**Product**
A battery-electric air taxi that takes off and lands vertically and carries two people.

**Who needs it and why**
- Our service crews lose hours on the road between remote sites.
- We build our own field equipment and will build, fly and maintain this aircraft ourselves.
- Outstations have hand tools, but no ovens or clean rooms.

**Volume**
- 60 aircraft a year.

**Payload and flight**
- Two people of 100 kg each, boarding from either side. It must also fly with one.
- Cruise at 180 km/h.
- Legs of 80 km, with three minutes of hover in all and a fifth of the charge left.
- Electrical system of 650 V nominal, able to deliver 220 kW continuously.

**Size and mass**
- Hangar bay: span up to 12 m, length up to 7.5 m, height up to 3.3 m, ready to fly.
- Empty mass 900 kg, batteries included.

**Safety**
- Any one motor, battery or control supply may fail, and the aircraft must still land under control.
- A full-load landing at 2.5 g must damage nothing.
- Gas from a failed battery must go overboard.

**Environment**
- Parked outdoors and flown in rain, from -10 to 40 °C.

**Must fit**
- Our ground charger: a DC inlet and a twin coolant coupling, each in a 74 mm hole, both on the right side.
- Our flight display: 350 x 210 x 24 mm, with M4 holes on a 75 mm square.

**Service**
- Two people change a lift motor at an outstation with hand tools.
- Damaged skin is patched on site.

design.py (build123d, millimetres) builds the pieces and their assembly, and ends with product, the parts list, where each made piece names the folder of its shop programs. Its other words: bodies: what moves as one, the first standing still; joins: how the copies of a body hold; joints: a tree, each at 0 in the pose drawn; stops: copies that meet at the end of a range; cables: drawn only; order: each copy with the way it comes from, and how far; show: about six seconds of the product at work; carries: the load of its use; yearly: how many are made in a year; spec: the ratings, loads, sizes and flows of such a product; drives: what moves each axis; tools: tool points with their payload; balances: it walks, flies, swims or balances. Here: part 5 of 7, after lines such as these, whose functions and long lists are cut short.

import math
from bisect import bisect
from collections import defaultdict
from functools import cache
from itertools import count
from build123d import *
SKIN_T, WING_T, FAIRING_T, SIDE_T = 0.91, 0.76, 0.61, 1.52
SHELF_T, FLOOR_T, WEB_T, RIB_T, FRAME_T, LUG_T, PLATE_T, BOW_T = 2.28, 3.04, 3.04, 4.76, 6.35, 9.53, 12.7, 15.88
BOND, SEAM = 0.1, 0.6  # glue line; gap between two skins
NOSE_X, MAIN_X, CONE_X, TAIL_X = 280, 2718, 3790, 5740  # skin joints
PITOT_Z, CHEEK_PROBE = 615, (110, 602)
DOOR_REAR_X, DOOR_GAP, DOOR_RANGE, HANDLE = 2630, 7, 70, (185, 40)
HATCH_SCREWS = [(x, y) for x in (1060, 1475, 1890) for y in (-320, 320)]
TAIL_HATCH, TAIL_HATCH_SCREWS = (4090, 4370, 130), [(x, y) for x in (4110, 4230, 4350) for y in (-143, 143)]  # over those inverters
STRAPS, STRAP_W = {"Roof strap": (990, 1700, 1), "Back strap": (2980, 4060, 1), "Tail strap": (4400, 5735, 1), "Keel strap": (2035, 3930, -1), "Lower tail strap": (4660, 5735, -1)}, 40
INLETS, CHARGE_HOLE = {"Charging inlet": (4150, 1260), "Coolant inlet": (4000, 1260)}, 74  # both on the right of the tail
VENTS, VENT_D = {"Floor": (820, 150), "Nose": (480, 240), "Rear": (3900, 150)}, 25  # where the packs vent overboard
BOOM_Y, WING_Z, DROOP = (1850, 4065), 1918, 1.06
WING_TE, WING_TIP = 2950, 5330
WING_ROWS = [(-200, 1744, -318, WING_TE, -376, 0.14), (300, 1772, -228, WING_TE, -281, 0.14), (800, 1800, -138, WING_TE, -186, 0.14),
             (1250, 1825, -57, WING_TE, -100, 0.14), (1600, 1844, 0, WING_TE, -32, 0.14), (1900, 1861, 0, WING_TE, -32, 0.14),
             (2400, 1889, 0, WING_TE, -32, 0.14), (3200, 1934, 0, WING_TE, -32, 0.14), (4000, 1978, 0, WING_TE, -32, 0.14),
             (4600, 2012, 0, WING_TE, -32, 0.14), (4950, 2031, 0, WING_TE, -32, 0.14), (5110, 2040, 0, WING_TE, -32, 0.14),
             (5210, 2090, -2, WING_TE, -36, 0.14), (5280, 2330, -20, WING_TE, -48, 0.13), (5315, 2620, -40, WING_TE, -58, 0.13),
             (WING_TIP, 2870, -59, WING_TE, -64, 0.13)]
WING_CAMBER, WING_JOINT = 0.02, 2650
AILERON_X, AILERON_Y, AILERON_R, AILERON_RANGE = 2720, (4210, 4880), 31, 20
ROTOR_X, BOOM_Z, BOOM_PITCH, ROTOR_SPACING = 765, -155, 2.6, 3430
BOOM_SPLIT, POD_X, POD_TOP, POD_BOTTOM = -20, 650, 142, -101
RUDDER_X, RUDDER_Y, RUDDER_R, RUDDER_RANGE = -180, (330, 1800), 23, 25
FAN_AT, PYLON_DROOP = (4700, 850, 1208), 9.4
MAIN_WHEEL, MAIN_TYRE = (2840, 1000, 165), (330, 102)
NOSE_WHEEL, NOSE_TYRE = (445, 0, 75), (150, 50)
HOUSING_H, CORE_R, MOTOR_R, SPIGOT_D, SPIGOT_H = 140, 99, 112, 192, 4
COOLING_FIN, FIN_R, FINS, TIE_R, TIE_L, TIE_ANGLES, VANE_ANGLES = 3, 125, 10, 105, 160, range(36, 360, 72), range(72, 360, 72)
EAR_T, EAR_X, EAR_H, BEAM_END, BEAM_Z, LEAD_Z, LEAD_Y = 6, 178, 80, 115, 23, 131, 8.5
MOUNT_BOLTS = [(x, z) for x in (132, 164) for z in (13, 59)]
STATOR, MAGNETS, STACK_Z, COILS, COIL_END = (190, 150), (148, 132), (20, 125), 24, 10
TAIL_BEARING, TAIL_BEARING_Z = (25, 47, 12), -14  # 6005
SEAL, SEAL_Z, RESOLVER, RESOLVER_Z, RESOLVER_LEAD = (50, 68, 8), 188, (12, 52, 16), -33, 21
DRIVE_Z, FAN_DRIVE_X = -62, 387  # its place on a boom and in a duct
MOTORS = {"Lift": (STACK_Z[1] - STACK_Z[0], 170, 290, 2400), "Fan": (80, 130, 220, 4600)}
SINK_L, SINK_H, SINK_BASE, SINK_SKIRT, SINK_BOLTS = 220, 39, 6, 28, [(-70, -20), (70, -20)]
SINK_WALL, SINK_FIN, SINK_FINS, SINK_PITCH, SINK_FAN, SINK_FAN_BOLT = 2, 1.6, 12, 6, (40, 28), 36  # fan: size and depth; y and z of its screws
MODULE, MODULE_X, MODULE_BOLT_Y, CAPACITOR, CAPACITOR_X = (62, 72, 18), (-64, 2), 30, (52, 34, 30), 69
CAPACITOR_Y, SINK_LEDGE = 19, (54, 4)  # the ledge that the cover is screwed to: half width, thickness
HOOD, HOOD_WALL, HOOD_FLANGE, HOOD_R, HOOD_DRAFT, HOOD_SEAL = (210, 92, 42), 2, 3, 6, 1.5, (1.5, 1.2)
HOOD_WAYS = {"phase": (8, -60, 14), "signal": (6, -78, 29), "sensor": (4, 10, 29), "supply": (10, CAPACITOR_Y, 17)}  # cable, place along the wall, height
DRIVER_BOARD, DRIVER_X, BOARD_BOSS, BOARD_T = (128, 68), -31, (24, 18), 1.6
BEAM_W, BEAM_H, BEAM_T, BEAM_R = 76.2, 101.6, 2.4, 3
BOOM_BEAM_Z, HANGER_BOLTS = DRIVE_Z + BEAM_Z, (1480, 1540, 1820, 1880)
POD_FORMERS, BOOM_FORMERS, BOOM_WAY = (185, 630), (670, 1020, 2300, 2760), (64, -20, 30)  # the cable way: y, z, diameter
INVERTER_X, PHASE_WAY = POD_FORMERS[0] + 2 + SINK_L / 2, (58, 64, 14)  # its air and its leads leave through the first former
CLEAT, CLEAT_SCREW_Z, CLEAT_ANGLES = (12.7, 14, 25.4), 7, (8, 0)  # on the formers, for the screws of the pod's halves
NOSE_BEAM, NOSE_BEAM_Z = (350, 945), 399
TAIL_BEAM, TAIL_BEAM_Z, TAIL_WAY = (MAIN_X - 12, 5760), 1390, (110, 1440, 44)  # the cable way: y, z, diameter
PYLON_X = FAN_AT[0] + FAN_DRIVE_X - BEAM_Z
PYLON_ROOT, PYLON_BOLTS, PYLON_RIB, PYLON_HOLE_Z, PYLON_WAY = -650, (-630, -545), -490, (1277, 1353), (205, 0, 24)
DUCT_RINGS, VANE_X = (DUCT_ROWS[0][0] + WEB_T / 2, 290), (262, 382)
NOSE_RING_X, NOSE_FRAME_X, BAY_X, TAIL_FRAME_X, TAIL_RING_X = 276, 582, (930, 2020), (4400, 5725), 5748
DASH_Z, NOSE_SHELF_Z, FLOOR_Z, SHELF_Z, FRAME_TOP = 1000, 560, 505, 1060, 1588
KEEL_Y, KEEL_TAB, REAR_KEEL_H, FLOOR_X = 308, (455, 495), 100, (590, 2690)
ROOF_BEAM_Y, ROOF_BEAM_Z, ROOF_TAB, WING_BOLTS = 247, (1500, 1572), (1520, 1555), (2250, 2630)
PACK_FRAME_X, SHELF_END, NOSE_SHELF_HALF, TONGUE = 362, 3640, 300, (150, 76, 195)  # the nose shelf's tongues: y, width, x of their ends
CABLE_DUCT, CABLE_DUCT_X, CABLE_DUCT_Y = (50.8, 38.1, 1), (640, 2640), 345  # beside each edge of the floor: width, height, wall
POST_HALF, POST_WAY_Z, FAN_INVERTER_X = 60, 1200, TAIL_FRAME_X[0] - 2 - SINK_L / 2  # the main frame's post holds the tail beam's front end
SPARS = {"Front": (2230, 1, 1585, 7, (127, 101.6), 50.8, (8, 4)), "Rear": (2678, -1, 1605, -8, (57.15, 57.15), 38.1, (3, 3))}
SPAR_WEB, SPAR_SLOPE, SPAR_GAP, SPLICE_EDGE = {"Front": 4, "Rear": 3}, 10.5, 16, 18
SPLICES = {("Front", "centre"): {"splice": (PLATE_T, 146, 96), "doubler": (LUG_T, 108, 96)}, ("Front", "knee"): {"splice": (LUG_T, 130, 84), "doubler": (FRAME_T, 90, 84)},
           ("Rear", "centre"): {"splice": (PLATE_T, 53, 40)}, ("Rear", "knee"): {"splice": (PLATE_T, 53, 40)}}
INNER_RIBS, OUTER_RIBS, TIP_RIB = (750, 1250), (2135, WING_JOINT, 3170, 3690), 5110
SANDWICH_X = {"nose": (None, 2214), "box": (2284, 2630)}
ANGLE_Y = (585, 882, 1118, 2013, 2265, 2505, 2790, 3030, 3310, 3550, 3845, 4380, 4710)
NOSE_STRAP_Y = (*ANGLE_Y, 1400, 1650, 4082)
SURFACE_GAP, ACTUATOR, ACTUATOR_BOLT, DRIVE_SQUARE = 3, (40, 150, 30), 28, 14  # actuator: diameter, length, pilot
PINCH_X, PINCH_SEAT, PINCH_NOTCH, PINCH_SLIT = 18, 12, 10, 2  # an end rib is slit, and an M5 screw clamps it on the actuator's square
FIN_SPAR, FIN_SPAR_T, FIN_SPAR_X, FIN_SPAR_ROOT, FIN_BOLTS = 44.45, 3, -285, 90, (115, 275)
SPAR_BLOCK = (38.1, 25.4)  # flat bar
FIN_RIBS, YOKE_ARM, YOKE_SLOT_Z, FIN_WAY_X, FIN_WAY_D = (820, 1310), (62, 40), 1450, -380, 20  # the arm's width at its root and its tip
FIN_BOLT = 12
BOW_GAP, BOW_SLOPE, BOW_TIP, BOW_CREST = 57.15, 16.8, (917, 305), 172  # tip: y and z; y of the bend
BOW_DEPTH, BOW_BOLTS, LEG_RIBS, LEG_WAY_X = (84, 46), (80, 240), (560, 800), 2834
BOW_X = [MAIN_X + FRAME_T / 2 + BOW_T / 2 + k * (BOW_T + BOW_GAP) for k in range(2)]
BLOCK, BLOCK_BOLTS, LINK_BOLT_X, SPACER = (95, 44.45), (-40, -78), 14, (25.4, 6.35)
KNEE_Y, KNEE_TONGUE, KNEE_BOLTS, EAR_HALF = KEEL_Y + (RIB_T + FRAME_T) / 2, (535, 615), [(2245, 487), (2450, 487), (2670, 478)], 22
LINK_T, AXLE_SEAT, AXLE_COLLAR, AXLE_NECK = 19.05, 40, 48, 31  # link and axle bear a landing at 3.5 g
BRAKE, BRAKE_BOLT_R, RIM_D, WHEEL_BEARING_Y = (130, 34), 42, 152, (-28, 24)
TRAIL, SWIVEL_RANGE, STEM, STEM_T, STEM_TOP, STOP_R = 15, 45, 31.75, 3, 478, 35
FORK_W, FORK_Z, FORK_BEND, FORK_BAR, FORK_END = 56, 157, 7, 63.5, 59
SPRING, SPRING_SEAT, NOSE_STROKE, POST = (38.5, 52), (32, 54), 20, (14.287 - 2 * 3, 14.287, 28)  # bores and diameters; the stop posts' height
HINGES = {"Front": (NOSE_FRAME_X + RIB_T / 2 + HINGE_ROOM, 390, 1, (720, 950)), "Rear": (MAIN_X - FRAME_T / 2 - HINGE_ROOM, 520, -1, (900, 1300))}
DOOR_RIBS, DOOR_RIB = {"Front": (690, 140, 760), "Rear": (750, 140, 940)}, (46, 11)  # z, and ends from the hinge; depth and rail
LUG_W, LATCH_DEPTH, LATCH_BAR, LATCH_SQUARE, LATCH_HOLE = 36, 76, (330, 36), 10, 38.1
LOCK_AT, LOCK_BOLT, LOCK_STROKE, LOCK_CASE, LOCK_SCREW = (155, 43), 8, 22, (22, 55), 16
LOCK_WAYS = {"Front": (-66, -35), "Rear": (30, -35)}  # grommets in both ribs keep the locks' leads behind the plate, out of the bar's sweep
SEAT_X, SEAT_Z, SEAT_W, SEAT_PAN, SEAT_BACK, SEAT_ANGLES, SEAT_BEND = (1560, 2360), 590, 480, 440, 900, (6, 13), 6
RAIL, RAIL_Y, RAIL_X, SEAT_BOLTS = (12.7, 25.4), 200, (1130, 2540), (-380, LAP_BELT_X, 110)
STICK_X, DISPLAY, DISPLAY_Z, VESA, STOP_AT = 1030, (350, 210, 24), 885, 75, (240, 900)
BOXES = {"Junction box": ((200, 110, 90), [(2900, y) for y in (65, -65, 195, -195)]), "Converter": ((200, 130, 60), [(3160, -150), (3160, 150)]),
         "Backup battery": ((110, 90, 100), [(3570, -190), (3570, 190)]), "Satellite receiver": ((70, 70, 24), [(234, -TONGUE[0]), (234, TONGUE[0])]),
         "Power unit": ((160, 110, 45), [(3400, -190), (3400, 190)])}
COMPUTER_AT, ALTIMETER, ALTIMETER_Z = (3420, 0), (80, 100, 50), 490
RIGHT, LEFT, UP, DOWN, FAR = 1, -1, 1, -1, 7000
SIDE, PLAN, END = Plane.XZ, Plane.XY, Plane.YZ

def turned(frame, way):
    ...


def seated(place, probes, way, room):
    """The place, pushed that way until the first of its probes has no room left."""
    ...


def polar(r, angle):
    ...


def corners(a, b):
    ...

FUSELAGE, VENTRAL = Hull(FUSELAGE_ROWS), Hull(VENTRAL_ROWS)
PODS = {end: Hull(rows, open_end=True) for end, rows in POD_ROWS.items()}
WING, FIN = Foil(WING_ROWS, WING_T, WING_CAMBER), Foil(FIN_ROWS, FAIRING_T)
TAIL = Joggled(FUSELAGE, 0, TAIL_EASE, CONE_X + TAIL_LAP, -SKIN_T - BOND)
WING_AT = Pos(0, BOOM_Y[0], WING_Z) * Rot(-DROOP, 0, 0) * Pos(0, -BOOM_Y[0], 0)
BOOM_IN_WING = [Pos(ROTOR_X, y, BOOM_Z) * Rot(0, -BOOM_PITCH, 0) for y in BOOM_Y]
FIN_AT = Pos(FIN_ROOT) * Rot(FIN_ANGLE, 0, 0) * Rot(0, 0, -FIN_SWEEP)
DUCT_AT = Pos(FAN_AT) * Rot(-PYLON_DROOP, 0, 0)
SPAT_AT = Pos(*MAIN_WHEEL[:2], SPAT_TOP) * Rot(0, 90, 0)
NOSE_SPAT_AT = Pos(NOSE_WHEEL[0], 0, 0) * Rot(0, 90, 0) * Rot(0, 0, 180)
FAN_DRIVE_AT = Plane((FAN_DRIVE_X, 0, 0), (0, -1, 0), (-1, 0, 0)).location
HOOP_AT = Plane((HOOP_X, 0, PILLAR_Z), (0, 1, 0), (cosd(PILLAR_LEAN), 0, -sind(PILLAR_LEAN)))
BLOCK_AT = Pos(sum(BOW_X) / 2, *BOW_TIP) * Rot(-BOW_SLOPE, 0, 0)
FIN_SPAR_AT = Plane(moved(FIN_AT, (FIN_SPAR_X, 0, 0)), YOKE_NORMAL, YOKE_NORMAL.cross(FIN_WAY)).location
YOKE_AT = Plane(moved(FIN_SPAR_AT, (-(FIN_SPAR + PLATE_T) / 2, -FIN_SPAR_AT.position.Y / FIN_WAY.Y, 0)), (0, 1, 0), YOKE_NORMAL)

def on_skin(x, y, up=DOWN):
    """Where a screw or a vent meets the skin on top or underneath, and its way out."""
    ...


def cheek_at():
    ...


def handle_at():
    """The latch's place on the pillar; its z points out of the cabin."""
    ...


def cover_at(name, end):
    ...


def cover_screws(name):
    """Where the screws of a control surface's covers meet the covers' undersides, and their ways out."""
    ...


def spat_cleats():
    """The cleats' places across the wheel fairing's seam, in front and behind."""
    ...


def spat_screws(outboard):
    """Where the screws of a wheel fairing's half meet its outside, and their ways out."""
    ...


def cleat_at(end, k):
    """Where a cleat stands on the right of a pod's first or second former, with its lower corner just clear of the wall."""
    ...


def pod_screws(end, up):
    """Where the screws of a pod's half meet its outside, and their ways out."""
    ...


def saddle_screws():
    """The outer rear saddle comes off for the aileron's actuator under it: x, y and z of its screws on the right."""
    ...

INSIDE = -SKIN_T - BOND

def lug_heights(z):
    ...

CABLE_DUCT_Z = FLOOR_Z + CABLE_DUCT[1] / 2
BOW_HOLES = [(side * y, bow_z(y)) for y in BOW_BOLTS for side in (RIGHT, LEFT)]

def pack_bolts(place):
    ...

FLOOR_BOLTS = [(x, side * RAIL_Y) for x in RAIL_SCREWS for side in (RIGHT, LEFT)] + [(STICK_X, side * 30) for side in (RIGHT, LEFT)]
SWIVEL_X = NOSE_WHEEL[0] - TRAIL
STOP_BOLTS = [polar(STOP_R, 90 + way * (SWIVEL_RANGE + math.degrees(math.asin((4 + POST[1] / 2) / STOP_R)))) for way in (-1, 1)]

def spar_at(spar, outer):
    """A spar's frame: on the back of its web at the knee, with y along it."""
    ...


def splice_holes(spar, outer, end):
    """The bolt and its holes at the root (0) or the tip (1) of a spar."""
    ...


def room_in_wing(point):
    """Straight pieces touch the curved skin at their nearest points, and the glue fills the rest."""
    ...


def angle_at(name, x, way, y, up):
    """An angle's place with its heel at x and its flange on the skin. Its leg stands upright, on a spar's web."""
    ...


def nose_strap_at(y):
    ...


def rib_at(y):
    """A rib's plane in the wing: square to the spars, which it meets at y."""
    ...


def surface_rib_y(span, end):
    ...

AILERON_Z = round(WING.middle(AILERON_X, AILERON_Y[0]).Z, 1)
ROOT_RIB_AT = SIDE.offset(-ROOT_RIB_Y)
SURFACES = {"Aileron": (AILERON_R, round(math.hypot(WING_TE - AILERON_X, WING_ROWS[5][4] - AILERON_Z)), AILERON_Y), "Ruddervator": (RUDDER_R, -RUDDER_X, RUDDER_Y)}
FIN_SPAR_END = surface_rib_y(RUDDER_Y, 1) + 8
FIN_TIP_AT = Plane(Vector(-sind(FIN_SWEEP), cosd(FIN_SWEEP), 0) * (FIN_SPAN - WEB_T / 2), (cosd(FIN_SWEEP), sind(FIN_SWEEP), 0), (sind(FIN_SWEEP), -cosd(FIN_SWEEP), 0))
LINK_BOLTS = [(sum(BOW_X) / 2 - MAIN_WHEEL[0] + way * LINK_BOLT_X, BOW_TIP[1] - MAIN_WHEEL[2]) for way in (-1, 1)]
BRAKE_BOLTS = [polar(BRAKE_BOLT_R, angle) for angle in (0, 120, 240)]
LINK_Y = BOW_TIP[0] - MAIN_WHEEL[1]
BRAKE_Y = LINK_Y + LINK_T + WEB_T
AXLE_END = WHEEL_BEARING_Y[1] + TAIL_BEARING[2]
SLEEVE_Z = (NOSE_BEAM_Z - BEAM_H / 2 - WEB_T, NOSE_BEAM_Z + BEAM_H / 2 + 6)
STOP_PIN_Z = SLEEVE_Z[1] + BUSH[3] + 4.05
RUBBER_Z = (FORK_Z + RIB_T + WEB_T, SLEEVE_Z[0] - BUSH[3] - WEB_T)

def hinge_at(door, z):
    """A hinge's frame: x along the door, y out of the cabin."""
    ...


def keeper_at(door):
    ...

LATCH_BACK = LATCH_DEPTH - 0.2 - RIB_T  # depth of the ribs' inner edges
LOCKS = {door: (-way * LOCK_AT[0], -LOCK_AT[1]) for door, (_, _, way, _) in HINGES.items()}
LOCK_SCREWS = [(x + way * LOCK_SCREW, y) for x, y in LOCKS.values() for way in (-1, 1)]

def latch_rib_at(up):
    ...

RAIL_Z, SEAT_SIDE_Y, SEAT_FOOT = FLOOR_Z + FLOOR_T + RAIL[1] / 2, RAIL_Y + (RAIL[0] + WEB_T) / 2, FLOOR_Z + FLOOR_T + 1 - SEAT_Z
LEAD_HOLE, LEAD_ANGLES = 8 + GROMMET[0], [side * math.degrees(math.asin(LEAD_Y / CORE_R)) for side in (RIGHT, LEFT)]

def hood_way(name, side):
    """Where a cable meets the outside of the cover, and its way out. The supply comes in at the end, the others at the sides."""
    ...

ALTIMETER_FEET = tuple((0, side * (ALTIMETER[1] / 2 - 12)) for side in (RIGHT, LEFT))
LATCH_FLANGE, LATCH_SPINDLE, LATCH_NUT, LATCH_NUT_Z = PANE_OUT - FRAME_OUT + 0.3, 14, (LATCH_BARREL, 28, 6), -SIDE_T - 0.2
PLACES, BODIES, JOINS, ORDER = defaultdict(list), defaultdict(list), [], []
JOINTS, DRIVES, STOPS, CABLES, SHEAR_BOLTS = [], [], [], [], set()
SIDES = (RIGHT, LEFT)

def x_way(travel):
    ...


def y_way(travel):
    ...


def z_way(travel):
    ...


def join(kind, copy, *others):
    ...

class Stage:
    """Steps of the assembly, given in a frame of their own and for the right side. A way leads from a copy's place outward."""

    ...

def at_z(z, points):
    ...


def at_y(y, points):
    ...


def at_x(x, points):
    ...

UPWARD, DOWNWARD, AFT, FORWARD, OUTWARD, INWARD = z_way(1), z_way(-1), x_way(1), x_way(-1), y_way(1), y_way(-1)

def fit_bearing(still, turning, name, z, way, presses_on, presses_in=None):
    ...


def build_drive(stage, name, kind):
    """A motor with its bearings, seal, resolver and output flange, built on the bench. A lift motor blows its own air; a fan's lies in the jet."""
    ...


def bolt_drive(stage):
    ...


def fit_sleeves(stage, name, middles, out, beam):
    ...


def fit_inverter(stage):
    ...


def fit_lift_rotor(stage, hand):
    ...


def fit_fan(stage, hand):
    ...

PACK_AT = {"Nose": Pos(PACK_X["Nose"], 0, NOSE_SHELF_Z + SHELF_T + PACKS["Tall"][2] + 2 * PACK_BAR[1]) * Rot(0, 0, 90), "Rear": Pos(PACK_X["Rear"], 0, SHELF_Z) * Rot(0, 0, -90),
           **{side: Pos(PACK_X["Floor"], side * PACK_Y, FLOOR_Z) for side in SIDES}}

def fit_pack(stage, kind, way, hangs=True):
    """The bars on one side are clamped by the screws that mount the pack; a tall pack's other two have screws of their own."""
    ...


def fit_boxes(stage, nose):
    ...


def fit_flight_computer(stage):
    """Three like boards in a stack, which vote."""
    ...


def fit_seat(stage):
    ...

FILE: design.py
def build_nose_gear(stage):
    bench = stage.bench()
    beam = bench.fit("Nose beam", Pos(0, 0, NOSE_BEAM_Z))
    swivel = bench.at(Pos(SWIVEL_X, 0, 0))
    former = swivel.fit("Nose former", Pos(0, 0, SLEEVE_Z[0] + WEB_T / 2), z_way(-20), glue=beam)
    sleeve = swivel.fit("Swivel sleeve", way=z_way(120))
    swivel.fit("Swivel bush", Pos(0, 0, SLEEVE_Z[1]), z_way(25), press=sleeve)
    swivel.fit("Swivel bush", Pos(0, 0, SLEEVE_Z[0]) * Rot(180, 0, 0), z_way(-25), press=sleeve)
    stops = swivel.row("Stop post", at_z(SLEEVE_Z[1], STOP_BOLTS), UPWARD, 10)
    swivel.bolts(8, 150, at_z(SLEEVE_Z[1] + POST[2], STOP_BOLTS), UPWARD, SLEEVE_Z[1] + POST[2] - SLEEVE_Z[0])
    leg = swivel.bench(body="nose swivel")
    fork = leg.fit("Nose fork")
    stem = leg.fit("Nose stem", way=z_way(20), weld=fork)
    seat = leg.fit("Spring seat", Pos(0, 0, RUBBER_Z[0] - WEB_T / 2), z_way(330))
    leg.fit("Bump tube", Pos(0, 0, RUBBER_Z[0]), z_way(330), glue=seat)
    leg.fit("Rubber spring", way=z_way(330))
    leg.fit("Spring seat", Pos(0, 0, RUBBER_Z[1] + WEB_T / 2), z_way(330))
    wheel, axle = leg.at(body="nose wheel"), SIDE.location * Pos(TRAIL, NOSE_WHEEL[2], 0)
    wheel.put([wheel.copy("Nose rim", axle), wheel.copy("Nose tyre", axle)], z_way(-100))
    leg.bolts(12, 80, [(TRAIL, FORK_W / 2 + RIB_T, NOSE_WHEEL[2])], OUTWARD, FORK_W + 2 * RIB_T)
    swivel.take(leg, "nose leg", z_way(-150))
    pin = swivel.at(body="nose swivel").fit("Stop pin", Plane((0, -40, STOP_PIN_Z), z_dir=OUTWARD), y_way(70), press=stem)
    swivel.hinge("nose swivel", (0, 0, NOSE_BEAM_Z), UPWARD, range=[-SWIVEL_RANGE, SWIVEL_RANGE])
    swivel.hinge("nose wheel", (TRAIL, 0, NOSE_WHEEL[2]), OUTWARD, on="nose swivel")
    STOPS.extend({"joint": "nose swivel", "at": way * SWIVEL_RANGE, "between": [pin, stop]} for way, stop in zip((-1, 1), stops))
    stage.take(bench, "nose gear", x_way(-420))
    return beam, former


def fit_bows(stage):
    knees = []
    for side in SIDES:
        knees.append(stage.at(side=side).plate("Gear knee", SIDE.offset(-KNEE_Y), x_way(-110)))
        stage.at(side=side).shear_bolts(8, at_y(KNEE_Y + FRAME_T / 2, KNEE_BOLTS), OUTWARD, FRAME_T + RIB_T)
    stage.plate("Gear bow", END.offset(BOW_X[0]), x_way(110), glue=knees)
    stage.put([stage.copy("Bow spacer", Plane((sum(BOW_X) / 2, y, z), z_dir=AFT)) for y, z in BOW_HOLES], x_way(40))
    stage.plate("Gear bow", END.offset(BOW_X[1]), x_way(40), glue=knees)
    stage.bolts(12, 110, at_x(BOW_X[1] + BOW_T / 2, BOW_HOLES), AFT, FRAME_T + 2 * BOW_T + BOW_GAP)
    return ["Gear bow-1", "Gear bow-2"]


def fit_main_leg(stage, bows):
    down_leg, name = Vector(turned(BLOCK_AT, OUTWARD)), f"{stage.hand.lower()} wheel"
    ribs = [stage.plate(f"Leg rib {k + 1}", SIDE.offset(-y), down_leg * (BOW_TIP[0] + 40 - y), glue=bows) for k, y in enumerate(LEG_RIBS)]
    block_stage = stage.at(BLOCK_AT)
    block_stage.plate("Leg block", END, y_way(110))
    block_stage.bolts(10, 110, [(-BOW_GAP / 2 - BOW_T, y, 0) for y in BLOCK_BOLTS], FORWARD, BOW_GAP + 2 * BOW_T)
    stage.handed("lower leg skin", way=z_way(-150), glue=ribs)
    stage.handed("upper leg skin", way=(0, 300, 100), glue=ribs)
    spat = stage.bench(SPAT_AT)
    inner = spat.handed("inner wheel fairing")
    for place in spat_cleats():
        spat.plate("Fairing cleat", place * Rot(0, 90, 0), [turned(place, y_way(-10)), y_way(30)], glue=inner)
    for spot, out in spat_screws(False):
        spat.screws(4, 10, [spot], out, "Button screw")
    stage.take(spat, "wheel fairing", y_way(150))
    hub = stage.at(Pos(MAIN_WHEEL))
    link, on_axle = hub.bench(), Rot(-90, 0, 0)
    drop = link.plate("Drop link", SIDE.offset(-LINK_Y - LINK_T / 2))
    axle = link.fit("Axle", on_axle, y_way(30), press=drop)
    link.fit("Link washer", on_axle * Pos(0, 0, LINK_Y - RIB_T / 2), y_way(-10))
    link.screws(12, 20, [(0, LINK_Y - RIB_T, 0)], INWARD)
    link.plate("Fairing plate", SIDE.offset(WEB_T / 2 - BRAKE_Y), y_way(110), glue=inner)
    link.fit("Drum brake", on_axle * Pos(0, 0, BRAKE_Y), y_way(105))
    link.screws(6, 35, at_y(LINK_Y, BRAKE_BOLTS), INWARD)
    hub.take(link, "drop link", y_way(110))
    hub.screws(12, 40, at_y(LINK_Y + LINK_T, LINK_BOLTS), OUTWARD)
    wheel = hub.bench(on_axle, name)
    rim_copy = wheel.copy("Main rim")
    wheel.put([rim_copy, wheel.copy("Main tyre")])
    for z, way in zip(WHEEL_BEARING_Y, (-50, 50)):
        join("press", fit_bearing(wheel, wheel.at(body="airframe"), "Small bearing", z, z_way(way), None, rim_copy)[0], axle)
        if way < 0:
            wheel.at(body="airframe").fit("Wheel spacer", Pos(0, 0, z + TAIL_BEARING[2]), z_way(70))
    hub.take(wheel, "main wheel", y_way(110))
    hub.fit("Axle washer", on_axle * Pos(0, 0, AXLE_END + RIB_T / 2), y_way(25))
    hub.screws(12, 20, [(0, AXLE_END + RIB_T, 0)], OUTWARD)
    hub.hinge(name, (0, 0, 0), y_way(stage.side))
    stage.handed("outer wheel fairing", SPAT_AT, y_way(120))
    for spot, out in spat_screws(True):
        stage.at(SPAT_AT).screws(4, 10, [spot], out, "Button screw")


def fit_surface(stage, name, ribs_at, root_rib, tip_rib, reach):
    """A control surface between two actuators. stage: y along its hinge. The root and tip ribs are fitted by the functions given."""
    (y0, y1), joint = SURFACES[name][2], f"{stage.hand.lower()} {name.lower()}"
    moving = stage.at(body=joint)

    def fit_actuator(end):
        way = 1 if end else -1
        seat = Plane((0, surface_rib_y((y0, y1), end) + way * RIB_T / 2, 0), AFT, y_way(way))
        pair = [stage.copy("Actuator case", seat), moving.copy("Actuator output", seat.location * Rot(0, 0, way * ribs_at))]
        stage.put(pair, y_way(25 * way))
        stage.screws(4, 10, [seat.from_local_coords((x, 0, 5)) for x in (-ACTUATOR_BOLT, ACTUATOR_BOLT)], y_way(way))
        return pair
    root_rib()
    pair = fit_actuator(0)
    surface = moving.bench(Rot(0, ribs_at, 0))
    skin = surface.fit(f"{name} skin", Pos(0, (y0 + y1) / 2, 0))
    ends = (y0 + LUG_T / 2, y1 - LUG_T / 2)
    ribs = [surface.plate(f"{name} end", SIDE.offset(-y), y_way(way), glue=skin) for y, way in zip(ends, (-15, 15))]
    stage.take(surface, name.lower(), [y_way(15), x_way(260)])
    tip_rib()
    for rib, (_, output) in zip(ribs, (pair, fit_actuator(1))):
        join("clamp", rib, output)
    moving.at(Rot(0, ribs_at, 0)).screws(5, 25, [(PINCH_X, y, PINCH_SEAT) for y in ends], UPWARD)
    stage.hinge(joint, (0, y0, 0), y_way(stage.side), range=[-reach, reach])
    DRIVES.append({"joint": joint, "by": pair, "rated": 40, "peak": 80, "speed": 60})


def fit_spars(stage, outer):
    copies = [stage.copy(f"{'Outer' if outer else 'Inner'} {spar.lower()} spar", spar_at(spar, outer), flat=True) for spar in SPARS]
    stage.put(copies)
    return copies


def bolt_splice(stage, spar, outer, end):
    joint, way = (spar, "knee" if outer or end else "centre"), SPARS[spar][1]
    (d, bolts), plates = splice_holes(spar, outer, end), [thick for thick, *_ in SPLICES[joint].values()]
    stage.at(spar_at(spar, outer)).shear_bolts(d, at_x(-way * plates[0], bolts), x_way(-way), sum(plates) + SPAR_WEB[spar], nut_way=[x_way(60 * way), z_way(250)])


def fit_splices(stage, joint, way_in):
    for spar, (x, way, *_) in SPARS.items():
        for kind, (thick, *_) in SPLICES[spar, joint].items():
            stage.plate(f"{spar} {joint} {kind}", END.offset(x + way * (SPAR_WEB[spar] + thick / 2 if kind == "doubler" else -thick / 2)), way_in)


def fit_ties(stage, spars, span):
    """The angles on the webs of two spars, for the upper and the lower skin."""
    ties = []
    for spar, (x, way, *_) in zip(spars, SPARS.values()):
        for up in (UP, DOWN):
            name = "Front tie" if way > 0 else f"{'Upper' if up == UP else 'Lower'} rear tie"
            row = [(up, y, stage.copy(name, angle_at(name, x - way * (FAIRING_T + BOND), way, y, up))) for y in ANGLE_Y if span[0] < y < span[1]]
            stage.put([copy for *_, copy in row], turned(spar_at("Front", span[0] > 0), (-30 * way, 0, 60 * up)))
            join("glue", spar, *(copy for *_, copy in row))
            ties += row
    return ties


def fit_anchor_nuts(stage, skin, screws, room, along=AFT):
    """Bonded inside a skin, under its screws."""
    for spot, out in screws:
        place = Plane(spot, Vector(along) - out * out.dot(Vector(along)), -out).location
        stage.fit("Anchor nut", seated(place, [(k * 16, j * 5, 0) for k in (-1, 0, 1) for j in (-1, 1)], out, room), out * -20, glue=skin)


def flange_at(spot, out, r, surface):
    """The place of a round flange that lies on a skin."""
    probes = [(*polar(share * r, angle), 0) for share in (0.7, 1) for angle in range(0, 360, 30)]
    return seated(Plane(spot, z_dir=out).location, probes, -out, lambda p: surface.outside(p) - BOND)


def fit_covers(stage, name):
    for end in (0, 1):
        stage.fit("Actuator cover", cover_at(name, end), z_way(30))
    for spot, out in cover_screws(name):
        stage.screws(5, 10, [spot + out * FAIRING_T], out, "Button screw")


def build_half_wing(stage):
    half, along = stage.bench(WING_AT), Vector(turned(spar_at("Front", False), OUTWARD))
    spars = fit_spars(half, False)
    ribs = [half.plate(f"Wing rib {k + 1}", rib_at(y), along * (1750 - y), glue=spars) for k, y in enumerate(INNER_RIBS)]
    ribs.append(half.plate("Root rib", WING_AT.inverse() * ROOT_RIB_AT.location, along * -300, glue=spars))
    ties = fit_ties(half, spars, (0, INNER_RIBS[-1]))
    panel = half.bench()
    spars, outer_ribs = fit_spars(panel, True), []
    thread = lambda name, y, way: panel.plate(name, rib_at(y), y_way((AILERON_Y[1] + 50 if way > 0 else 1570) - y), glue=spars)
    for k, y in list(enumerate(OUTER_RIBS))[::-1]:
        outer_ribs.insert(0, thread(f"Wing rib {k + 3}", y, -1))
    for boom, way in zip(BOOM_Y, (-1, 1)):
        for side in (-way, way):
            thread("Boom hanger", boom + side * (BEAM_W + RIB_T) / 2, way)
    aileron_rib = lambda end: lambda: outer_ribs.append(thread(f"Aileron rib {end + 1}", surface_rib_y(AILERON_Y, end), 1))
    droop = math.degrees(math.atan2(AILERON_Z - WING_ROWS[5][4], WING_TE - AILERON_X))
    fit_surface(panel.at(Pos(AILERON_X, 0, AILERON_Z)), "Aileron", droop, aileron_rib(0), aileron_rib(1), AILERON_RANGE)
    ties += fit_ties(panel, spars, (BOOM_Y[0], WING_TIP))
    fit_splices(half, "knee", along * 320)
    for spar in SPARS:
        bolt_splice(half, spar, False, 1)
    half.take(panel, "outer wing", y_way(320))
    for spar in SPARS:
        bolt_splice(half, spar, True, 0)
    return half, (ribs + outer_ribs[:1], outer_ribs[1:]), ties


NOTCHED_RIBS = [f"Wing rib {k + 1}" for k, y in enumerate(INNER_RIBS + OUTER_RIBS) if y != WING_JOINT]


def skin_half_wing(half, ribs, ties):
    """The inner skins lap on the outer ones. The upper skins get their cores and liners on the bench."""
    spans, on = ("inner", "outer"), lambda up, outer: [copy for side, y, copy in ties if side == up and (y > WING_JOINT) == outer]
    lower, upper = {}, {}
    for outer in (1, 0):
        lower[outer] = half.handed(f"{spans[outer]} lower wing skin", way=z_way(-200), glue=[*ribs[outer], *on(DOWN, outer), *lower.values()])
    ribs[1].append(half.plate("Tip rib", rib_at(TIP_RIB), z_way(100), glue=lower[1]))
    straps = [[half.fit("Nose strap", nose_strap_at(y), [x_way(15), z_way(120)], glue=lower[outer]) for y in NOSE_STRAP_Y if (y > WING_JOINT) == outer] for outer in (0, 1)]
    for outer in (1, 0):
        bench = half.bench()
        upper[outer] = bench.handed(f"{spans[outer]} upper wing skin", glue=[*ribs[outer], *on(UP, outer), *straps[outer], lower[outer], *upper.values()])
        for strip in SANDWICH_X:
            core = bench.handed(f"{spans[outer]} {strip} core", way=z_way(-150), glue=upper[outer])
            bench.handed(f"{spans[outer]} {strip} liner", way=z_way(-150), glue=[core, *(rib for rib in ribs[outer] if rib.split("-")[0] in NOTCHED_RIBS)])
        if outer:
            fit_anchor_nuts(bench, upper[outer], cover_screws("Aileron"), room_in_wing, OUTWARD)
        half.take(bench, "upper wing skin", z_way(120))
    fit_covers(half, "Aileron")
    half.handed("tip light", way=z_way(60), glue=upper[1])
    return lower[0]


def fit_wing(stage):
    wing = stage.bench()
    halves = [build_half_wing(wing.at(side=side)) for side in SIDES]
    wing.take(halves[0][0], "half wing")
    along = Vector(turned(WING_AT * spar_at("Front", False), y_way(440)))
    fit_splices(wing, "centre", -along)
    wing.at(side=LEFT).take(halves[1][0], "half wing", along)
    for side in SIDES:
        for spar in SPARS:
            bolt_splice(wing.at(WING_AT, side), spar, False, 0)
    lower = {side: skin_half_wing(wing.at(WING_AT, side), *parts) for side, (_, *parts) in zip(SIDES, halves)}
    stage.take(wing, "wing", z_way(400))
    by_the_door = [z_way(-200), y_way(700)]
    for side in SIDES:
        stage.at(side=side).shear_bolts(16, [(x, ROOF_BEAM_Y - PLATE_T / 2, sum(ROOF_BEAM_Z) / 2) for x in WING_BOLTS], INWARD, PLATE_T + FRAME_T, by_the_door, by_the_door)
    return lower


ENDS = {"Front": Location(), "Rear": Pos(ROTOR_SPACING, 0, 0) * Rot(0, 0, 180)}
INVERTER_AT = Pos(INVERTER_X, 0, BOOM_BEAM_Z + BEAM_H / 2)
FAN_INVERTERS = {side: Pos(FAN_INVERTER_X, 0, TAIL_BEAM_Z) * turn * Pos(0, 0, BEAM_H / 2) for side, turn in ((RIGHT, Rot(0, 0, 180)), (LEFT, Rot(0, 180, 0)))}
ROTORS = []


def fit_cleats(stage, name, place, former):
    for side in SIDES:
        stage.fit(name, Pos(place[0], side * place[1], place[2]) * Rot(0 if side == RIGHT else 180, 0, 0), y_way(40 * side), glue=former)

def fit_boom(stage, k):
    stage, side = stage.at(WING_AT * BOOM_IN_WING[k]), stage.side
    boom, span = stage.bench(), ("inner", "outer")[k]
    beam = boom.fit("Boom beam", Pos(0, 0, BOOM_BEAM_Z))
    formers = {x: boom.plate("Boom former", END.offset(x), x_way((BEAM_END - 20 if x < ROTOR_SPACING / 2 else ROTOR_SPACING - BEAM_END + 20) - x), glue=beam)
               for x in sorted(BOOM_FORMERS, key=lambda x: abs(x - ROTOR_SPACING / 2))}
    front_formers, rear_formers = ([formers[x] for x in part] for part in (BOOM_FORMERS[:2], BOOM_FORMERS[2:]))
    fit_sleeves(boom, "Hanger sleeve", [(x, 0, BOOM_BEAM_Z) for x in HANGER_BOLTS], OUTWARD, beam)
    names = {end: f"{stage.hand.lower()} {span} {end.lower()} rotor" for end in ENDS}
    for end, frame in ENDS.items():
        pod = boom.unmirrored(frame)
        for n, x in list(enumerate(POD_FORMERS))[::-1]:
            former = pod.plate(f"{end} pod former {n + 1}", END.offset(x), x_way(BEAM_END - 20 - x), glue=beam)
            fit_cleats(pod, f"Pod cleat {n + 1}", tuple(cleat_at(end, n)), former)
        fit_inverter(pod.at(INVERTER_AT))
        motor = pod.at(Pos(0, 0, DRIVE_Z))
        fit_sleeves(motor, "Motor sleeve", at_y(0, MOUNT_BOLTS), OUTWARD, beam)
        motor.take(build_drive(motor, names[end], "Lift")[0], "drive", x_way(-80))
        bolt_drive(motor)
    if k:
        for (x, _, _), former in zip(saddle_screws(), rear_formers):
            fit_cleats(boom.unmirrored(), "Pod cleat 2", (x, PODS["Front"].side(POD_X, BOOM_SPLIT - CLEAT[2] / 2, -FAIRING_T).Y, BOOM_SPLIT), former)
    boom.fit(f"{span.capitalize()} front saddle", way=z_way(150), glue=front_formers)
    stage.take(boom, "boom", z_way(-550))
    stage.bolts(10, 100, [(x, BEAM_W / 2 + RIB_T, BOOM_BEAM_Z) for x in HANGER_BOLTS], OUTWARD, BEAM_W + 2 * RIB_T)
    stage.fit("Boom keel", way=z_way(-100), glue=front_formers + rear_formers)
    stage.fit(f"{span.capitalize()} rear saddle", way=z_way(150), glue=[] if k else rear_formers)
    for way in SIDES * k:
        stage.screws(4, 8, [(x, way * y, z) for x, y, z in saddle_screws()], y_way(way), "Button screw")
    for end, name in names.items():
        pod, hand = stage.unmirrored(ENDS[end]), side * (-1 if k else 1) * (1 if end == "Front" else -1)  # neighbours turn opposite ways
        for half, up, travel in (("bottom", DOWN, -100), ("top", UP, 220)):
            pod.fit(f"{end} pod {half}", way=z_way(travel))
            for spot, out in pod_screws(end, up):
                pod.screws(4, 10, [spot], out, "Button screw")
        fit_lift_rotor(pod.at(Pos(0, 0, DRIVE_Z), body=name), hand)
        ROTORS.append((name, hand))


def fit_fin(stage):
    stage = stage.at(FIN_AT)
    fin, spar_frame, ribs = stage.bench(), FIN_AT.inverse() * FIN_SPAR_AT, []
    spar = fin.plate("Fin spar", spar_frame)
    fin.at(spar_frame).fit("Spar block", Pos((FIN_SPAR - SPAR_BLOCK[0]) / 2 - FIN_SPAR_T - BOND, 0, 0) * Rot(0, 0, 90), y_way(-230), glue=spar)
    thread = lambda name, y: ribs.append(fin.plate(name, SIDE.offset(-y), y_way(FIN_SPAR_END + 20 - y), glue=spar))

    def root_ribs():
        thread("Fin root rib", surface_rib_y(RUDDER_Y, 0))
        for k, y in enumerate(FIN_RIBS):
            thread(f"Fin nose rib {k + 1}", y)
    fit_surface(fin.at(Pos(RUDDER_X, 0, 0)), "Ruddervator", 0, root_ribs, lambda: thread("Fin top rib", surface_rib_y(RUDDER_Y, 1)), RUDDER_RANGE)
    stage.take(fin, "fin", y_way(230))
    stage.at(spar_frame).shear_bolts(FIN_BOLT, [(-FIN_SPAR / 2 - PLATE_T, y, 0) for y in FIN_BOLTS], FORWARD, FIN_SPAR + PLATE_T)
    outer = stage.handed("outer fin skin", way=(0, 40, -120), glue=ribs)
    tip = stage.plate("Fin tip", FIN_TIP_AT, z_way(60), glue=outer)
    bench = stage.bench()
    inner = bench.handed("inner fin skin", glue=[*ribs, tip, outer])
    fit_anchor_nuts(bench, inner, cover_screws("Ruddervator"), lambda p: -FIN.outside(p) - FAIRING_T - BOND, OUTWARD)
    stage.take(bench, "fin skin", (0, 40, 120))
    fit_covers(stage, "Ruddervator")


def fit_fan_unit(stage):
    stage, name = stage.at(DUCT_AT), f"{stage.hand.lower()} fan"
    unit = stage.bench()
    barrel = unit.plate("Duct barrel")
    rings = [unit.plate(f"Duct ring {k + 1}", END.offset(x), x_way(-x - 10), glue=barrel) for k, x in list(enumerate(DUCT_RINGS))[::-1]]
    skins = [unit.plate("Inner duct skin", Rot(180, 0, 0), y_way(-460), glue=rings)]
    motor = unit.unmirrored(FAN_DRIVE_AT)
    drive, housing, shield = build_drive(motor, name, "Fan")
    for angle in VANE_ANGLES:
        place = Rot(0, 0, angle) * Plane((0, 0, FAN_DRIVE_X), DOWNWARD, INWARD).location
        drive.fit("Vane", place, (*polar(30, angle), 0), glue=[housing, barrel])
    motor.take(drive, "drive", z_way(-420))
    pylon = motor.bench()
    beam = pylon.fit("Pylon beam", Pos(0, 0, BEAM_Z))
    fit_sleeves(pylon, "Motor sleeve", at_y(0, MOUNT_BOLTS), OUTWARD, beam)
    fit_sleeves(pylon, "Pylon sleeve", [(-y, 0, BEAM_Z) for y in PYLON_BOLTS], UPWARD, beam)
    motor.take(pylon, "pylon beam", x_way(350))
    bolt_drive(motor)
    motor.fit("Tail cone", Rot(180, 0, 0), z_way(-170), glue=shield)
    fit_fan(motor.at(body=name), stage.side)
    skins.append(unit.plate("Outer duct skin", way=y_way(460), glue=rings))
    unit.fit("Duct lip", way=x_way(-70), glue=[barrel, *skins])
    rib = unit.plate("Pylon rib", SIDE.offset(-PYLON_RIB), y_way(-180), glue=beam)
    unit.handed("lower pylon skin", way=z_way(-80), glue=rib)
    stage.take(unit, "fan unit", y_way(260))
    stage.bolts(8, 130, [(PYLON_X - FAN_AT[0] - BEAM_H / 2 - RIB_T, y, 0) for y in PYLON_BOLTS], FORWARD, BEAM_H + 2 * RIB_T)
    stage.handed("upper pylon skin", way=z_way(80), glue=rib)
    ROTORS.append((name, stage.side))


def glaze(stage, name, way, frame):
    stage.handed(name, way=way, glue=stage.handed(f"{name} bed", way=way, glue=frame))


def fit_latch(stage, ribs, pillar):
    """A nut holds its barrel in the pillar, and a plate on the ribs holds the barrel's inner end. Each door has a flight lock as well."""
    handle, name = stage.at(handle_at().location), f"{stage.hand.lower()} latch"
    turning = handle.at(body=name)
    pair = [handle.copy("Latch body"), turning.copy("Latch handle")]
    handle.put(pair, z_way(100))
    join("glue", pair[0], pillar)
    handle.fit("Latch nut", Pos(0, 0, LATCH_NUT_Z) * Rot(180, 0, 0), z_way(-90))
    handle.fit("Latch plate", Pos(0, 0, -LATCH_BACK - RIB_T / 2), z_way(-20), glue=ribs)
    turning.fit("Latch bar", Pos(0, 0, -LATCH_DEPTH), z_way(-20))
    turning.screws(8, 16, [(0, 0, -LATCH_DEPTH - LUG_T)], DOWNWARD)
    handle.hinge(name, (0, 0, 0), z_way(stage.side), range=[0, 90], holds_by=pair)
    under = stage.at(latch_rib_at(DOWN).location * Pos(0, 0, -RIB_T / 2))
    for door, (x, y) in LOCKS.items():
        lock = f"{stage.hand.lower()} {door.lower()} lock"
        pair = [under.copy("Lock case", Pos(x, y, 0)), under.at(body=lock).copy("Lock bolt", Pos(x, y, 0))]
        under.put(pair, z_way(-20))
        JOINTS.append({"name": lock, "type": "slide", "on": "airframe", "moves": lock, "at": under.point((x, y, 0)), "axis": under.way(UPWARD), "range": [0, LOCK_STROKE]})
        STOPS.extend({"joint": lock, "at": at, "between": pair[::-1]} for at in (0, LOCK_STROKE))
        DRIVES.append({"joint": lock, "by": pair, "rated": 20, "peak": 50, "speed": 30, "brake": True})
    under.screws(4, 10, at_z(-4, LOCK_SCREWS), DOWNWARD)
    return name


def fit_cabin_side(stage, skins, hoop):
    """The oval: fixed lights, pillar with its latch, and two doors."""
    hand = stage.hand.lower()
    seals = {door: stage.handed(f"{door.lower()} door seal", way=y_way(300), glue=skins["belly"]) for door in HINGES}
    laps = {"Front": ("belly", "post"), "Rear": ("belly", "roof", "flank", "back")}
    for name, under in laps.items():
        frame = stage.handed(f"{name.lower()} light frame", way=y_way(300), glue=[seals[name], *(skins[skin] for skin in under)])
        glaze(stage, f"{name.lower()} light", y_way(300), frame)
    off_the_hoop = [HOOP_AT.z_dir.cross(latch_rib_at(UP).z_dir).normalized() * 60, x_way(-400), y_way(400)]
    ribs = [stage.plate(f"{level} latch rib", latch_rib_at(up), off_the_hoop, glue=hoop) for level, up in (("Lower", DOWN), ("Upper", UP))]
    for rib, up in zip(ribs, (DOWN, UP)):
        for x, y in LOCK_WAYS.values():
            stage.at(latch_rib_at(up).location).grommet(4, (x, y, RIB_T / 2), UPWARD, rib)
    pillar = stage.handed("pillar", way=y_way(300), glue=[skins["belly"], skins["roof"], *seals.values(), *ribs])
    glaze(stage, "pillar pane", y_way(200), pillar)
    latch = fit_latch(stage, ribs, pillar)
    for door, (x, y, way, heights) in HINGES.items():
        name = f"{hand} {door.lower()} door"
        moving = stage.at(body=name)
        by_the_door = [(140 * way, -10, 0), y_way(400)]
        necks = [moving.plate(f"{door} swan neck {k + 1}", hinge_at(door, z), by_the_door) for k, z in enumerate(heights)]
        for z, lugs in zip(heights, LUGS[stage.side, door]):
            stage.fit("Hinge pin", Pos(x, y, z - 10), [z_way(25), *by_the_door], press=lugs)
        leaf = moving.bench()
        frame = leaf.handed(f"{door.lower()} door frame", glue=necks)
        leaf.plate(f"{door} door rib", hinge_at(door, DOOR_RIBS[door][0]), y_way(-100), glue=frame)
        moving.take(leaf, "door", y_way(300))
        moving.plate(f"{door} keeper", keeper_at(door), [y_way(-10), x_way(-45 * way), y_way(-15), x_way(-15 * way), (-240 * way, -30, 0), y_way(400)], glue=frame)
        glaze(moving, f"{door.lower()} door pane", y_way(250), frame)
        if door == "Front":
            glaze(moving, "door head", (0, 100, 100), frame)
        stage.hinge(name, (x, y, heights[0]), z_way(way * stage.side), range=[0, DOOR_RANGE], after={latch: 90}, holds_by="hand")
        STOPS.append({"joint": name, "at": DOOR_RANGE, "between": [necks[0], "Nose frame-1" if door == "Front" else "Main frame-1"]})


LUGS = {}


def fit_lugs(stage, door, frame):
    for side in SIDES:
        LUGS[side, door] = [[stage.at(side=side).plate(f"{door} hinge lug", hinge_at(door, height), x_way(-60 * HINGES[door][2]), glue=frame) for height in lug_heights(z)]
                            for z in HINGES[door][3]]


def build_aircraft():
    shop = Stage([])
    sides = [shop.at(side=side) for side in SIDES]
    frame_at = END.offset

    # The skeleton of the fuselage
    main = shop.plate("Main frame", frame_at(MAIN_X))
    fit_lugs(shop, "Rear", main)
    keels = [side.plate("Keel", SIDE.offset(-KEEL_Y), x_way(-30), glue=main) for side in sides]
    bays = [shop.plate(f"Bay frame {k + 1}", frame_at(x), z_way(-230), glue=keels) for k, x in enumerate(BAY_X)]
    nose = shop.plate("Nose frame", frame_at(NOSE_FRAME_X), x_way(-30), glue=keels)
    fit_lugs(shop, "Front", nose)
    nose_beam, nose_former = build_nose_gear(shop)
    join("glue", nose_beam, nose, bays[0])
    pack_frame = shop.plate("Pack frame", frame_at(PACK_FRAME_X), x_way(-30), glue=nose_beam)
    bows = fit_bows(shop)

    floor = shop.bench(Pos(0, 0, FLOOR_Z))
    floor.fit("Floor", Pos(0, 0, FLOOR_T / 2), glue=keels + bays)
    floor.put([floor.copy("Seat rail", Pos(0, side * RAIL_Y, RAIL_Z - FLOOR_Z)) for side in SIDES], z_way(30))
    floor.fit("Control stick", Pos(STICK_X, 0, FLOOR_T), z_way(40))
    floor.screws(6, 12, at_z(0, FLOOR_BOLTS), DOWNWARD)
    shop.take(floor, "floor", z_way(150))
    for side in SIDES:
        fit_pack(shop.at(PACK_AT[side]), "Floor", z_way(-500))
    shop.screws(6, 25, at_z(FLOOR_Z + FLOOR_T, pack_bolts("Floor")), UPWARD)
    for x in SEAT_X:
        fit_seat(shop.at(Pos(x, 0, SEAT_Z)))
    hoop = shop.plate("Pillar hoop", HOOP_AT, HOOP_AT.y_dir * 1400, glue=keels)
    for side in sides:
        side.fit("Cable duct", Pos(0, CABLE_DUCT_Y, CABLE_DUCT_Z), [z_way(250), x_way(2120)], glue=bays)
    roof = [side.plate("Roof beam", SIDE.offset(-ROOF_BEAM_Y), x_way(950), glue=[main, hoop]) for side in sides]
    rear_keels = [side.plate("Rear keel", SIDE.offset(-KEEL_Y), x_way(30), glue=main) for side in sides]
    shelf = shop.bench(Pos(0, 0, SHELF_Z + SHELF_T / 2))
    shelf.fit("Rear shelf", glue=[main, *rear_keels])
    fit_boxes(shelf, nose=False)
    fit_flight_computer(shelf.at(Pos(*COMPUTER_AT, SHELF_T / 2)))
    shop.take(shelf, "rear shelf", [x_way(20), z_way(60)])
    cone = shop.plate("Cone frame", frame_at(CONE_X), x_way(30), glue=[*roof, *rear_keels])

    tail_beam = shop.fit("Tail beam", Pos(0, 0, TAIL_BEAM_Z), x_way(1120), glue=[cone, main])
    thread = lambda name, plane: shop.plate(name, plane, x_way(TAIL_BEAM[1] + 60 - plane.origin.X), glue=tail_beam)
    tail = [cone, thread("Tail frame 1", frame_at(TAIL_FRAME_X[0])),
            *(thread(f"Pylon frame {k + 1}", frame_at(PYLON_X + way * (BEAM_H + RIB_T) / 2)) for k, way in enumerate((-1, 1))),
            thread("Fin yoke", YOKE_AT), thread("Tail frame 2", frame_at(TAIL_FRAME_X[1]))]
    tail_ring = thread("Tail ring", frame_at(TAIL_RING_X))
    for place in FAN_INVERTERS.values():
        fit_inverter(shop.at(place))

    # Instruments and the tall packs
    shop.fit("Display", frame_at(NOSE_FRAME_X + RIB_T / 2).location * Pos(0, DISPLAY_Z, 0), x_way(50))
    shop.screws(4, 12, [(NOSE_FRAME_X - RIB_T / 2, y, DISPLAY_Z + z) for y, z in corners(VESA / 2, VESA / 2)], FORWARD)
    shop.fit("Stop switch", frame_at(NOSE_FRAME_X + RIB_T / 2).location * Pos(*STOP_AT, 0), x_way(60))
    shop.fit("Ring nut", Plane((NOSE_FRAME_X - RIB_T / 2, *STOP_AT), z_dir=FORWARD), x_way(-50))
    shop.fit("Stop guard", Plane((NOSE_FRAME_X + RIB_T / 2, *STOP_AT), z_dir=AFT), x_way(50), glue=nose)
    shelf, on_shelf = shop.bench(), Pos(0, 0, NOSE_SHELF_Z + SHELF_T / 2)
    sheet = shelf.fit("Nose shelf", on_shelf, glue=[nose, pack_frame])
    fit_pack(shelf.at(PACK_AT["Nose"]), "Tall", z_way(40), hangs=False)
    shelf.screws(6, 25, at_z(NOSE_SHELF_Z, pack_bolts("Nose")), DOWNWARD)
    shop.take(shelf, "nose shelf", [x_way(-10), z_way(10), x_way(-330)])
    ring_copy = shop.plate("Nose ring", frame_at(NOSE_RING_X), x_way(-100), glue=sheet)
    fit_boxes(shop.at(on_shelf), nose=True)
    shop.fit("Radar altimeter", Plane((NOSE_RING_X - WEB_T / 2, 0, ALTIMETER_Z), UPWARD, FORWARD), x_way(-60))
    shop.screws(6, 12, [(NOSE_RING_X + WEB_T / 2, y, ALTIMETER_Z) for _, y in ALTIMETER_FEET], AFT)
    fit_pack(shop.at(PACK_AT["Rear"]), "Tall", [z_way(-105), y_way(30), x_way(-900)])
    shop.screws(6, 25, at_z(SHELF_Z + SHELF_T, pack_bolts("Rear")), UPWARD)

    # The fuselage's skin
    shop.fit("Nose leg fairing", NOSE_SPAT_AT, z_way(-360), glue=nose_former)
    skins = []
    for side in sides:
        keel = keels[SIDES.index(side.side)]
        skin = {}
        for name, frames, screws, up, surface, way in (("belly", [keel, nose, pack_frame, hoop, *bays], HATCH_SCREWS, DOWN, FUSELAGE, (0, 400, -400)),
                                                       ("tail", tail, TAIL_HATCH_SCREWS, UP, TAIL, y_way(450))):
            bench = side.bench()
            skin[name] = bench.handed(f"{name} skin", glue=frames)
            fit_anchor_nuts(bench, skin[name], [on_skin(x, y, up) for x, y in screws[1::2]], lambda p: INSIDE - surface.outside(p))
            side.take(bench, f"{name} skin", way)
        for pack, name in (("Floor", "belly"), ("Rear", "tail") if side.side == RIGHT else ("Nose", "belly")):
            spot, out = on_skin(*VENTS[pack])
            side.fit("Vent outlet", flange_at(spot, out, VENT_D / 2 + 5, TAIL if name == "tail" else FUSELAGE), out * 35, glue=skin[name])
        skins.append(skin | {"post": side.handed("screen post", way=(-100, 300, 100)), "roof": side.handed("roof skin", way=(0, 300, 300), glue=hoop),
                             "flank": side.handed("flank skin", way=[x_way(120), (0, 400, -200)], glue=[main, skin["tail"]]),
                             "back": side.handed("back skin", way=(0, 400, 400), glue=[main, skin["tail"]])})
    for name, screws, up, thick in (("Belly cover", HATCH_SCREWS, DOWN, SKIN_T), ("Tail hatch", TAIL_HATCH_SCREWS, UP, FAIRING_T)):
        shop.fit(name, way=z_way(80 * up))
        for spot, out in (on_skin(x, y, up) for x, y in screws):
            shop.screws(5, 10, [spot + out * (thick + BOND)], out, "Button screw")
    for name, under in zip(STRAPS, (["roof"], ["back", "tail"], ["tail"], ["belly", "flank", "tail"], ["tail"])):
        shop.fit(name, way=z_way(40 * STRAPS[name][2]), glue=[skin[part] for skin in skins for part in under])
    for name, (x, z) in INLETS.items():
        spot = FUSELAGE.side(x, z)
        shop.fit(name, flange_at(spot, FUSELAGE.facing(spot), CHARGE_HOLE / 2 + 8, TAIL), FUSELAGE.facing(spot) * 100, glue=skins[0]["tail"])
    shop.fit("Ventral fairing", way=z_way(-150), glue=[skin["tail"] for skin in skins])
    shop.fit("Tail cap", way=x_way(60), glue=tail_ring)
    cap = shop.fit("Nose cap", way=x_way(-290), glue=ring_copy)
    hatch = shop.fit("Nose hatch", way=x_way(-290), glue=ring_copy)
    shop.fit("Pitot tube", Plane((0, 0, PITOT_Z), z_dir=FORWARD), x_way(-40), glue=cap)
    for side in sides:
        side.fit("Cheek probe", cheek_at(), turned(cheek_at(), z_way(40)), glue=cap)
    bed = shop.fit("Windscreen bed", way=(-200, 0, 300), glue=[hatch, *(skin[name] for skin in skins for name in ("post", "roof"))])
    shop.fit("Windscreen", way=(-200, 0, 300), glue=bed)

    # Wing, tail, legs and doors
    lower = fit_wing(shop)
    shop.fit("Spine", way=z_way(150), glue=[skin[name] for skin in skins for name in ("roof", "back")])
    for side, skin in zip(sides, skins):
        side.handed("root fillet", way=(0, 300, -30), glue=[skin["roof"], skin["back"], lower[side.side]])
        fit_main_leg(side, bows)
        fit_fin(side)
        fit_fan_unit(side)
        fit_cabin_side(side, skin, hoop)
        for k in range(len(BOOM_Y)):
            fit_boom(side, k)
    ORDER.extend(shop.steps)


# ================================================================ Cables

POWER, SIGNAL, GAS, COOLANT = "orange rubber", "grey rubber", "black rubber", "blue rubber"
DECK_Z = SHELF_Z + SHELF_T
(BOX_L, BOX_W, BOX_H), ((BOX_X, INNER_BOX), _, (_, OUTER_BOX), _) = BOXES["Junction box"]
BOX_TOP, BOX_FRONT, BOX_REAR = DECK_Z + BOX_H, BOX_X - BOX_L / 2, BOX_X + BOX_L / 2
GAP_X = (FLOOR_X[1] + MAIN_X - FRAME_T / 2) / 2  # between the floor and the main frame
BOARD_TOP, MODULE_Z, LINK_Z = SINK_H + MODULE[2] + BOARD_T, SINK_H + 10, SINK_H + HOOD_WAYS["supply"][2]
SUPPLY_PLUG, RESOLVER_PLUG, FAN_PLUG = (-47, 28), (41, 28), (58, 0)  # on the driver board; the first on the flight boards too
UNIT_SIZE, (_, (UNIT_X, UNIT_Y)) = BOXES["Power unit"]
OWN, OTHER = 1, -1  # a box on this side of the aircraft, or on the other
OUTPUTS = {side: count() for side in SIDES}


def cable(d, finish, *legs):
    """legs: a stage and points in its frame, in turn."""
    points = [stage.point(p) for stage, spots in zip(legs[::2], legs[1::2]) for p in spots]
    for k in range(len(points) - 1, 0, -1):  # long runs stay straight
        a, run = Vector(points[k - 1]), Vector(points[k]) - Vector(points[k - 1])
        if run.length > 450:
            points[k:k] = [[round(c, 1) for c in a + run.normalized() * along] for along in (120, run.length - 120)]
    runs = [(Vector(b) - Vector(a)).normalized() for a, b in zip(points, points[1:])]
    ways = [(a + b).normalized() for a, b in zip(runs[:1] + runs, runs + runs[-1:])]
    CABLES.append({"d": d, "finish": finish, "through": [["airframe", p, [round(c, 3) for c in way]] for p, way in zip(points, ways)]})


def from_unit(shop, hand=OWN, way=-1):
    """A cable's start on the next free output of a power unit, which it leaves forward (-1) or aft (1)."""
    row, column = divmod(next(OUTPUTS[shop.side * hand]), 4)
    x, y, z = UNIT_X - 63 + 18 * row, hand * (UNIT_Y - 39 + 26 * column), DECK_Z + UNIT_SIZE[2]
    return [(x, y, z), (x + way * 4, y, z + 30), (x + way * 60, y, z + 100)]


def from_box(dx, y):
    return [(BOX_X + dx, y, BOX_TOP), (BOX_X + dx, y, BOX_TOP + 40)]


def in_wing(x, end):
    """Along the wing through the windows of its ribs."""
    return [WING.middle(x, y) for y in (ROOF_BEAM_Y + 20, *INNER_RIBS, 1600, BOOM_Y[0], *OUTER_RIBS, BOOM_Y[1], *AILERON_Y) if y < end - 100]


def to_wing(x, y):
    """Under the roof, and up through the wing's root slot."""
    return [(MAIN_X + 90, y, 1400), (MAIN_X, y, 1445), (MAIN_X - 85, 60 + y * 2 / 3, 1498), (x + 50, 120 + y / 3, 1520), (x, 178, 1580), (x, 196, 1660)]


def into_cover(name, side):
    """Through a grommet of an inverter's cover."""
    spot, out = hood_way(name, side)
    return [spot + out * 12, spot - out * HOOD_WALL]


def to_board(plug, side):
    x, y = DRIVER_X + plug[0], side * plug[1]
    return [(x, y + side * 3, BOARD_TOP + 9), (x, y, BOARD_TOP)]


def lay_inverter(inverter, way):
    """Each module has a capacitor of its own. The resolver's lead comes in on that side, the fan's on the other."""
    face, flank = CAPACITOR_X - CAPACITOR[0] / 2, MODULE_BOLT_Y - 6
    cable(6, POWER, inverter, [(x, way * 12, MODULE_Z) for x in (face, MODULE_X[1] + MODULE[0] / 2)])
    cable(6, POWER, inverter, [(x, -way * y, MODULE_Z) for x, y in ((face, 30), (face - 9, 36), (face - 20, 39), (-18, 39), (-32, 36), (MODULE_X[0] + 24, flank))])
    for side, x in zip((-way, way), MODULE_X):
        cable(2, SIGNAL, inverter, [(DRIVER_X + 14, side * 26, BOARD_TOP), (DRIVER_X + 14, side * 33, BOARD_TOP + 9), (x + 14, side * 40, BOARD_TOP), (x + 14, side * 34, MODULE_Z + 4), (x + 14, side * flank, MODULE_Z + 4)])
    x, y = DRIVER_X + RESOLVER_PLUG[0], RESOLVER_PLUG[1]
    cable(3, SIGNAL, inverter, [(x, y, BOARD_TOP), (x, y / 2, BOARD_TOP + 14), (x, -y / 2, BOARD_TOP + 14), (x, -y, BOARD_TOP)])
    x = SINK_L / 2 + SINK_FAN[1] / 2
    cable(4, SIGNAL, inverter, [(x, -way * 36, SINK_FAN[0]), (x - 4, -way * 46, LINK_Z - 4), (CAPACITOR_X, -way * 60, BOARD_TOP + 4), *into_cover("sensor", -way), *to_board(FAN_PLUG, -way)])


def phase_start(k, side):
    """A three-phase lead's way out of a power module and the cover."""
    x, flank, z = HOOD_WAYS["phase"][1], MODULE_BOLT_Y - 6, MODULE_Z + 3
    return ([(-20, side * flank, z), (-28, side * 36, z), (x + 10, side * 37, z)] if k else [(x, side * flank, z)]) + into_cover("phase", side)[::-1]


def to_capacitor(side, winding):
    """A winding's supply on its way over the fan, from that side, to its link capacitor."""
    hand = side * (1 - 2 * winding)
    return [(205, side * 58, 16 + 12 * winding), (155, hand * CAPACITOR_Y + side * 8, LINK_Z), *into_cover("supply", hand), (CAPACITOR_X + CAPACITOR[0] / 2, hand * CAPACITOR_Y, LINK_Z)]


def to_supply_plug(side, hand):
    """One power unit's cable comes along that side; the other's crosses the beam to the far one."""
    across, side = [(260, side * 60, -6), (240, 0, 16), (205, -side * 66, 0)] * (hand == OTHER), side * hand
    return across + [(150, side * 70, 0), (20, side * 68, MODULE_Z - 4), (-50, side * 66, BOARD_TOP + 6), *into_cover("signal", side), *to_board(SUPPLY_PLUG, side)]


def to_resolver_plug(side):
    return into_cover("sensor", side) + to_board(RESOLVER_PLUG, side)


def phase_end(side, kind):
    """Through the cowl and the housing's grommet to the coils."""
    angle, top = side * LEAD_ANGLES[0], STACK_Z[0] + MOTORS[kind][0] + COIL_END
    return [(*polar(r, angle), LEAD_Z) for r in (FIN_R + 10, CORE_R + 3, STATOR[0] / 2 - 5)] + [(*polar(sum(STATOR) / 4 - 1, angle), top)] * (top < LEAD_Z)


RESOLVER_END = [(RESOLVER_LEAD + dx, 0, RESOLVER_Z - dz) for dx, dz in ((0, 0), (0, 6), (8, 11))]
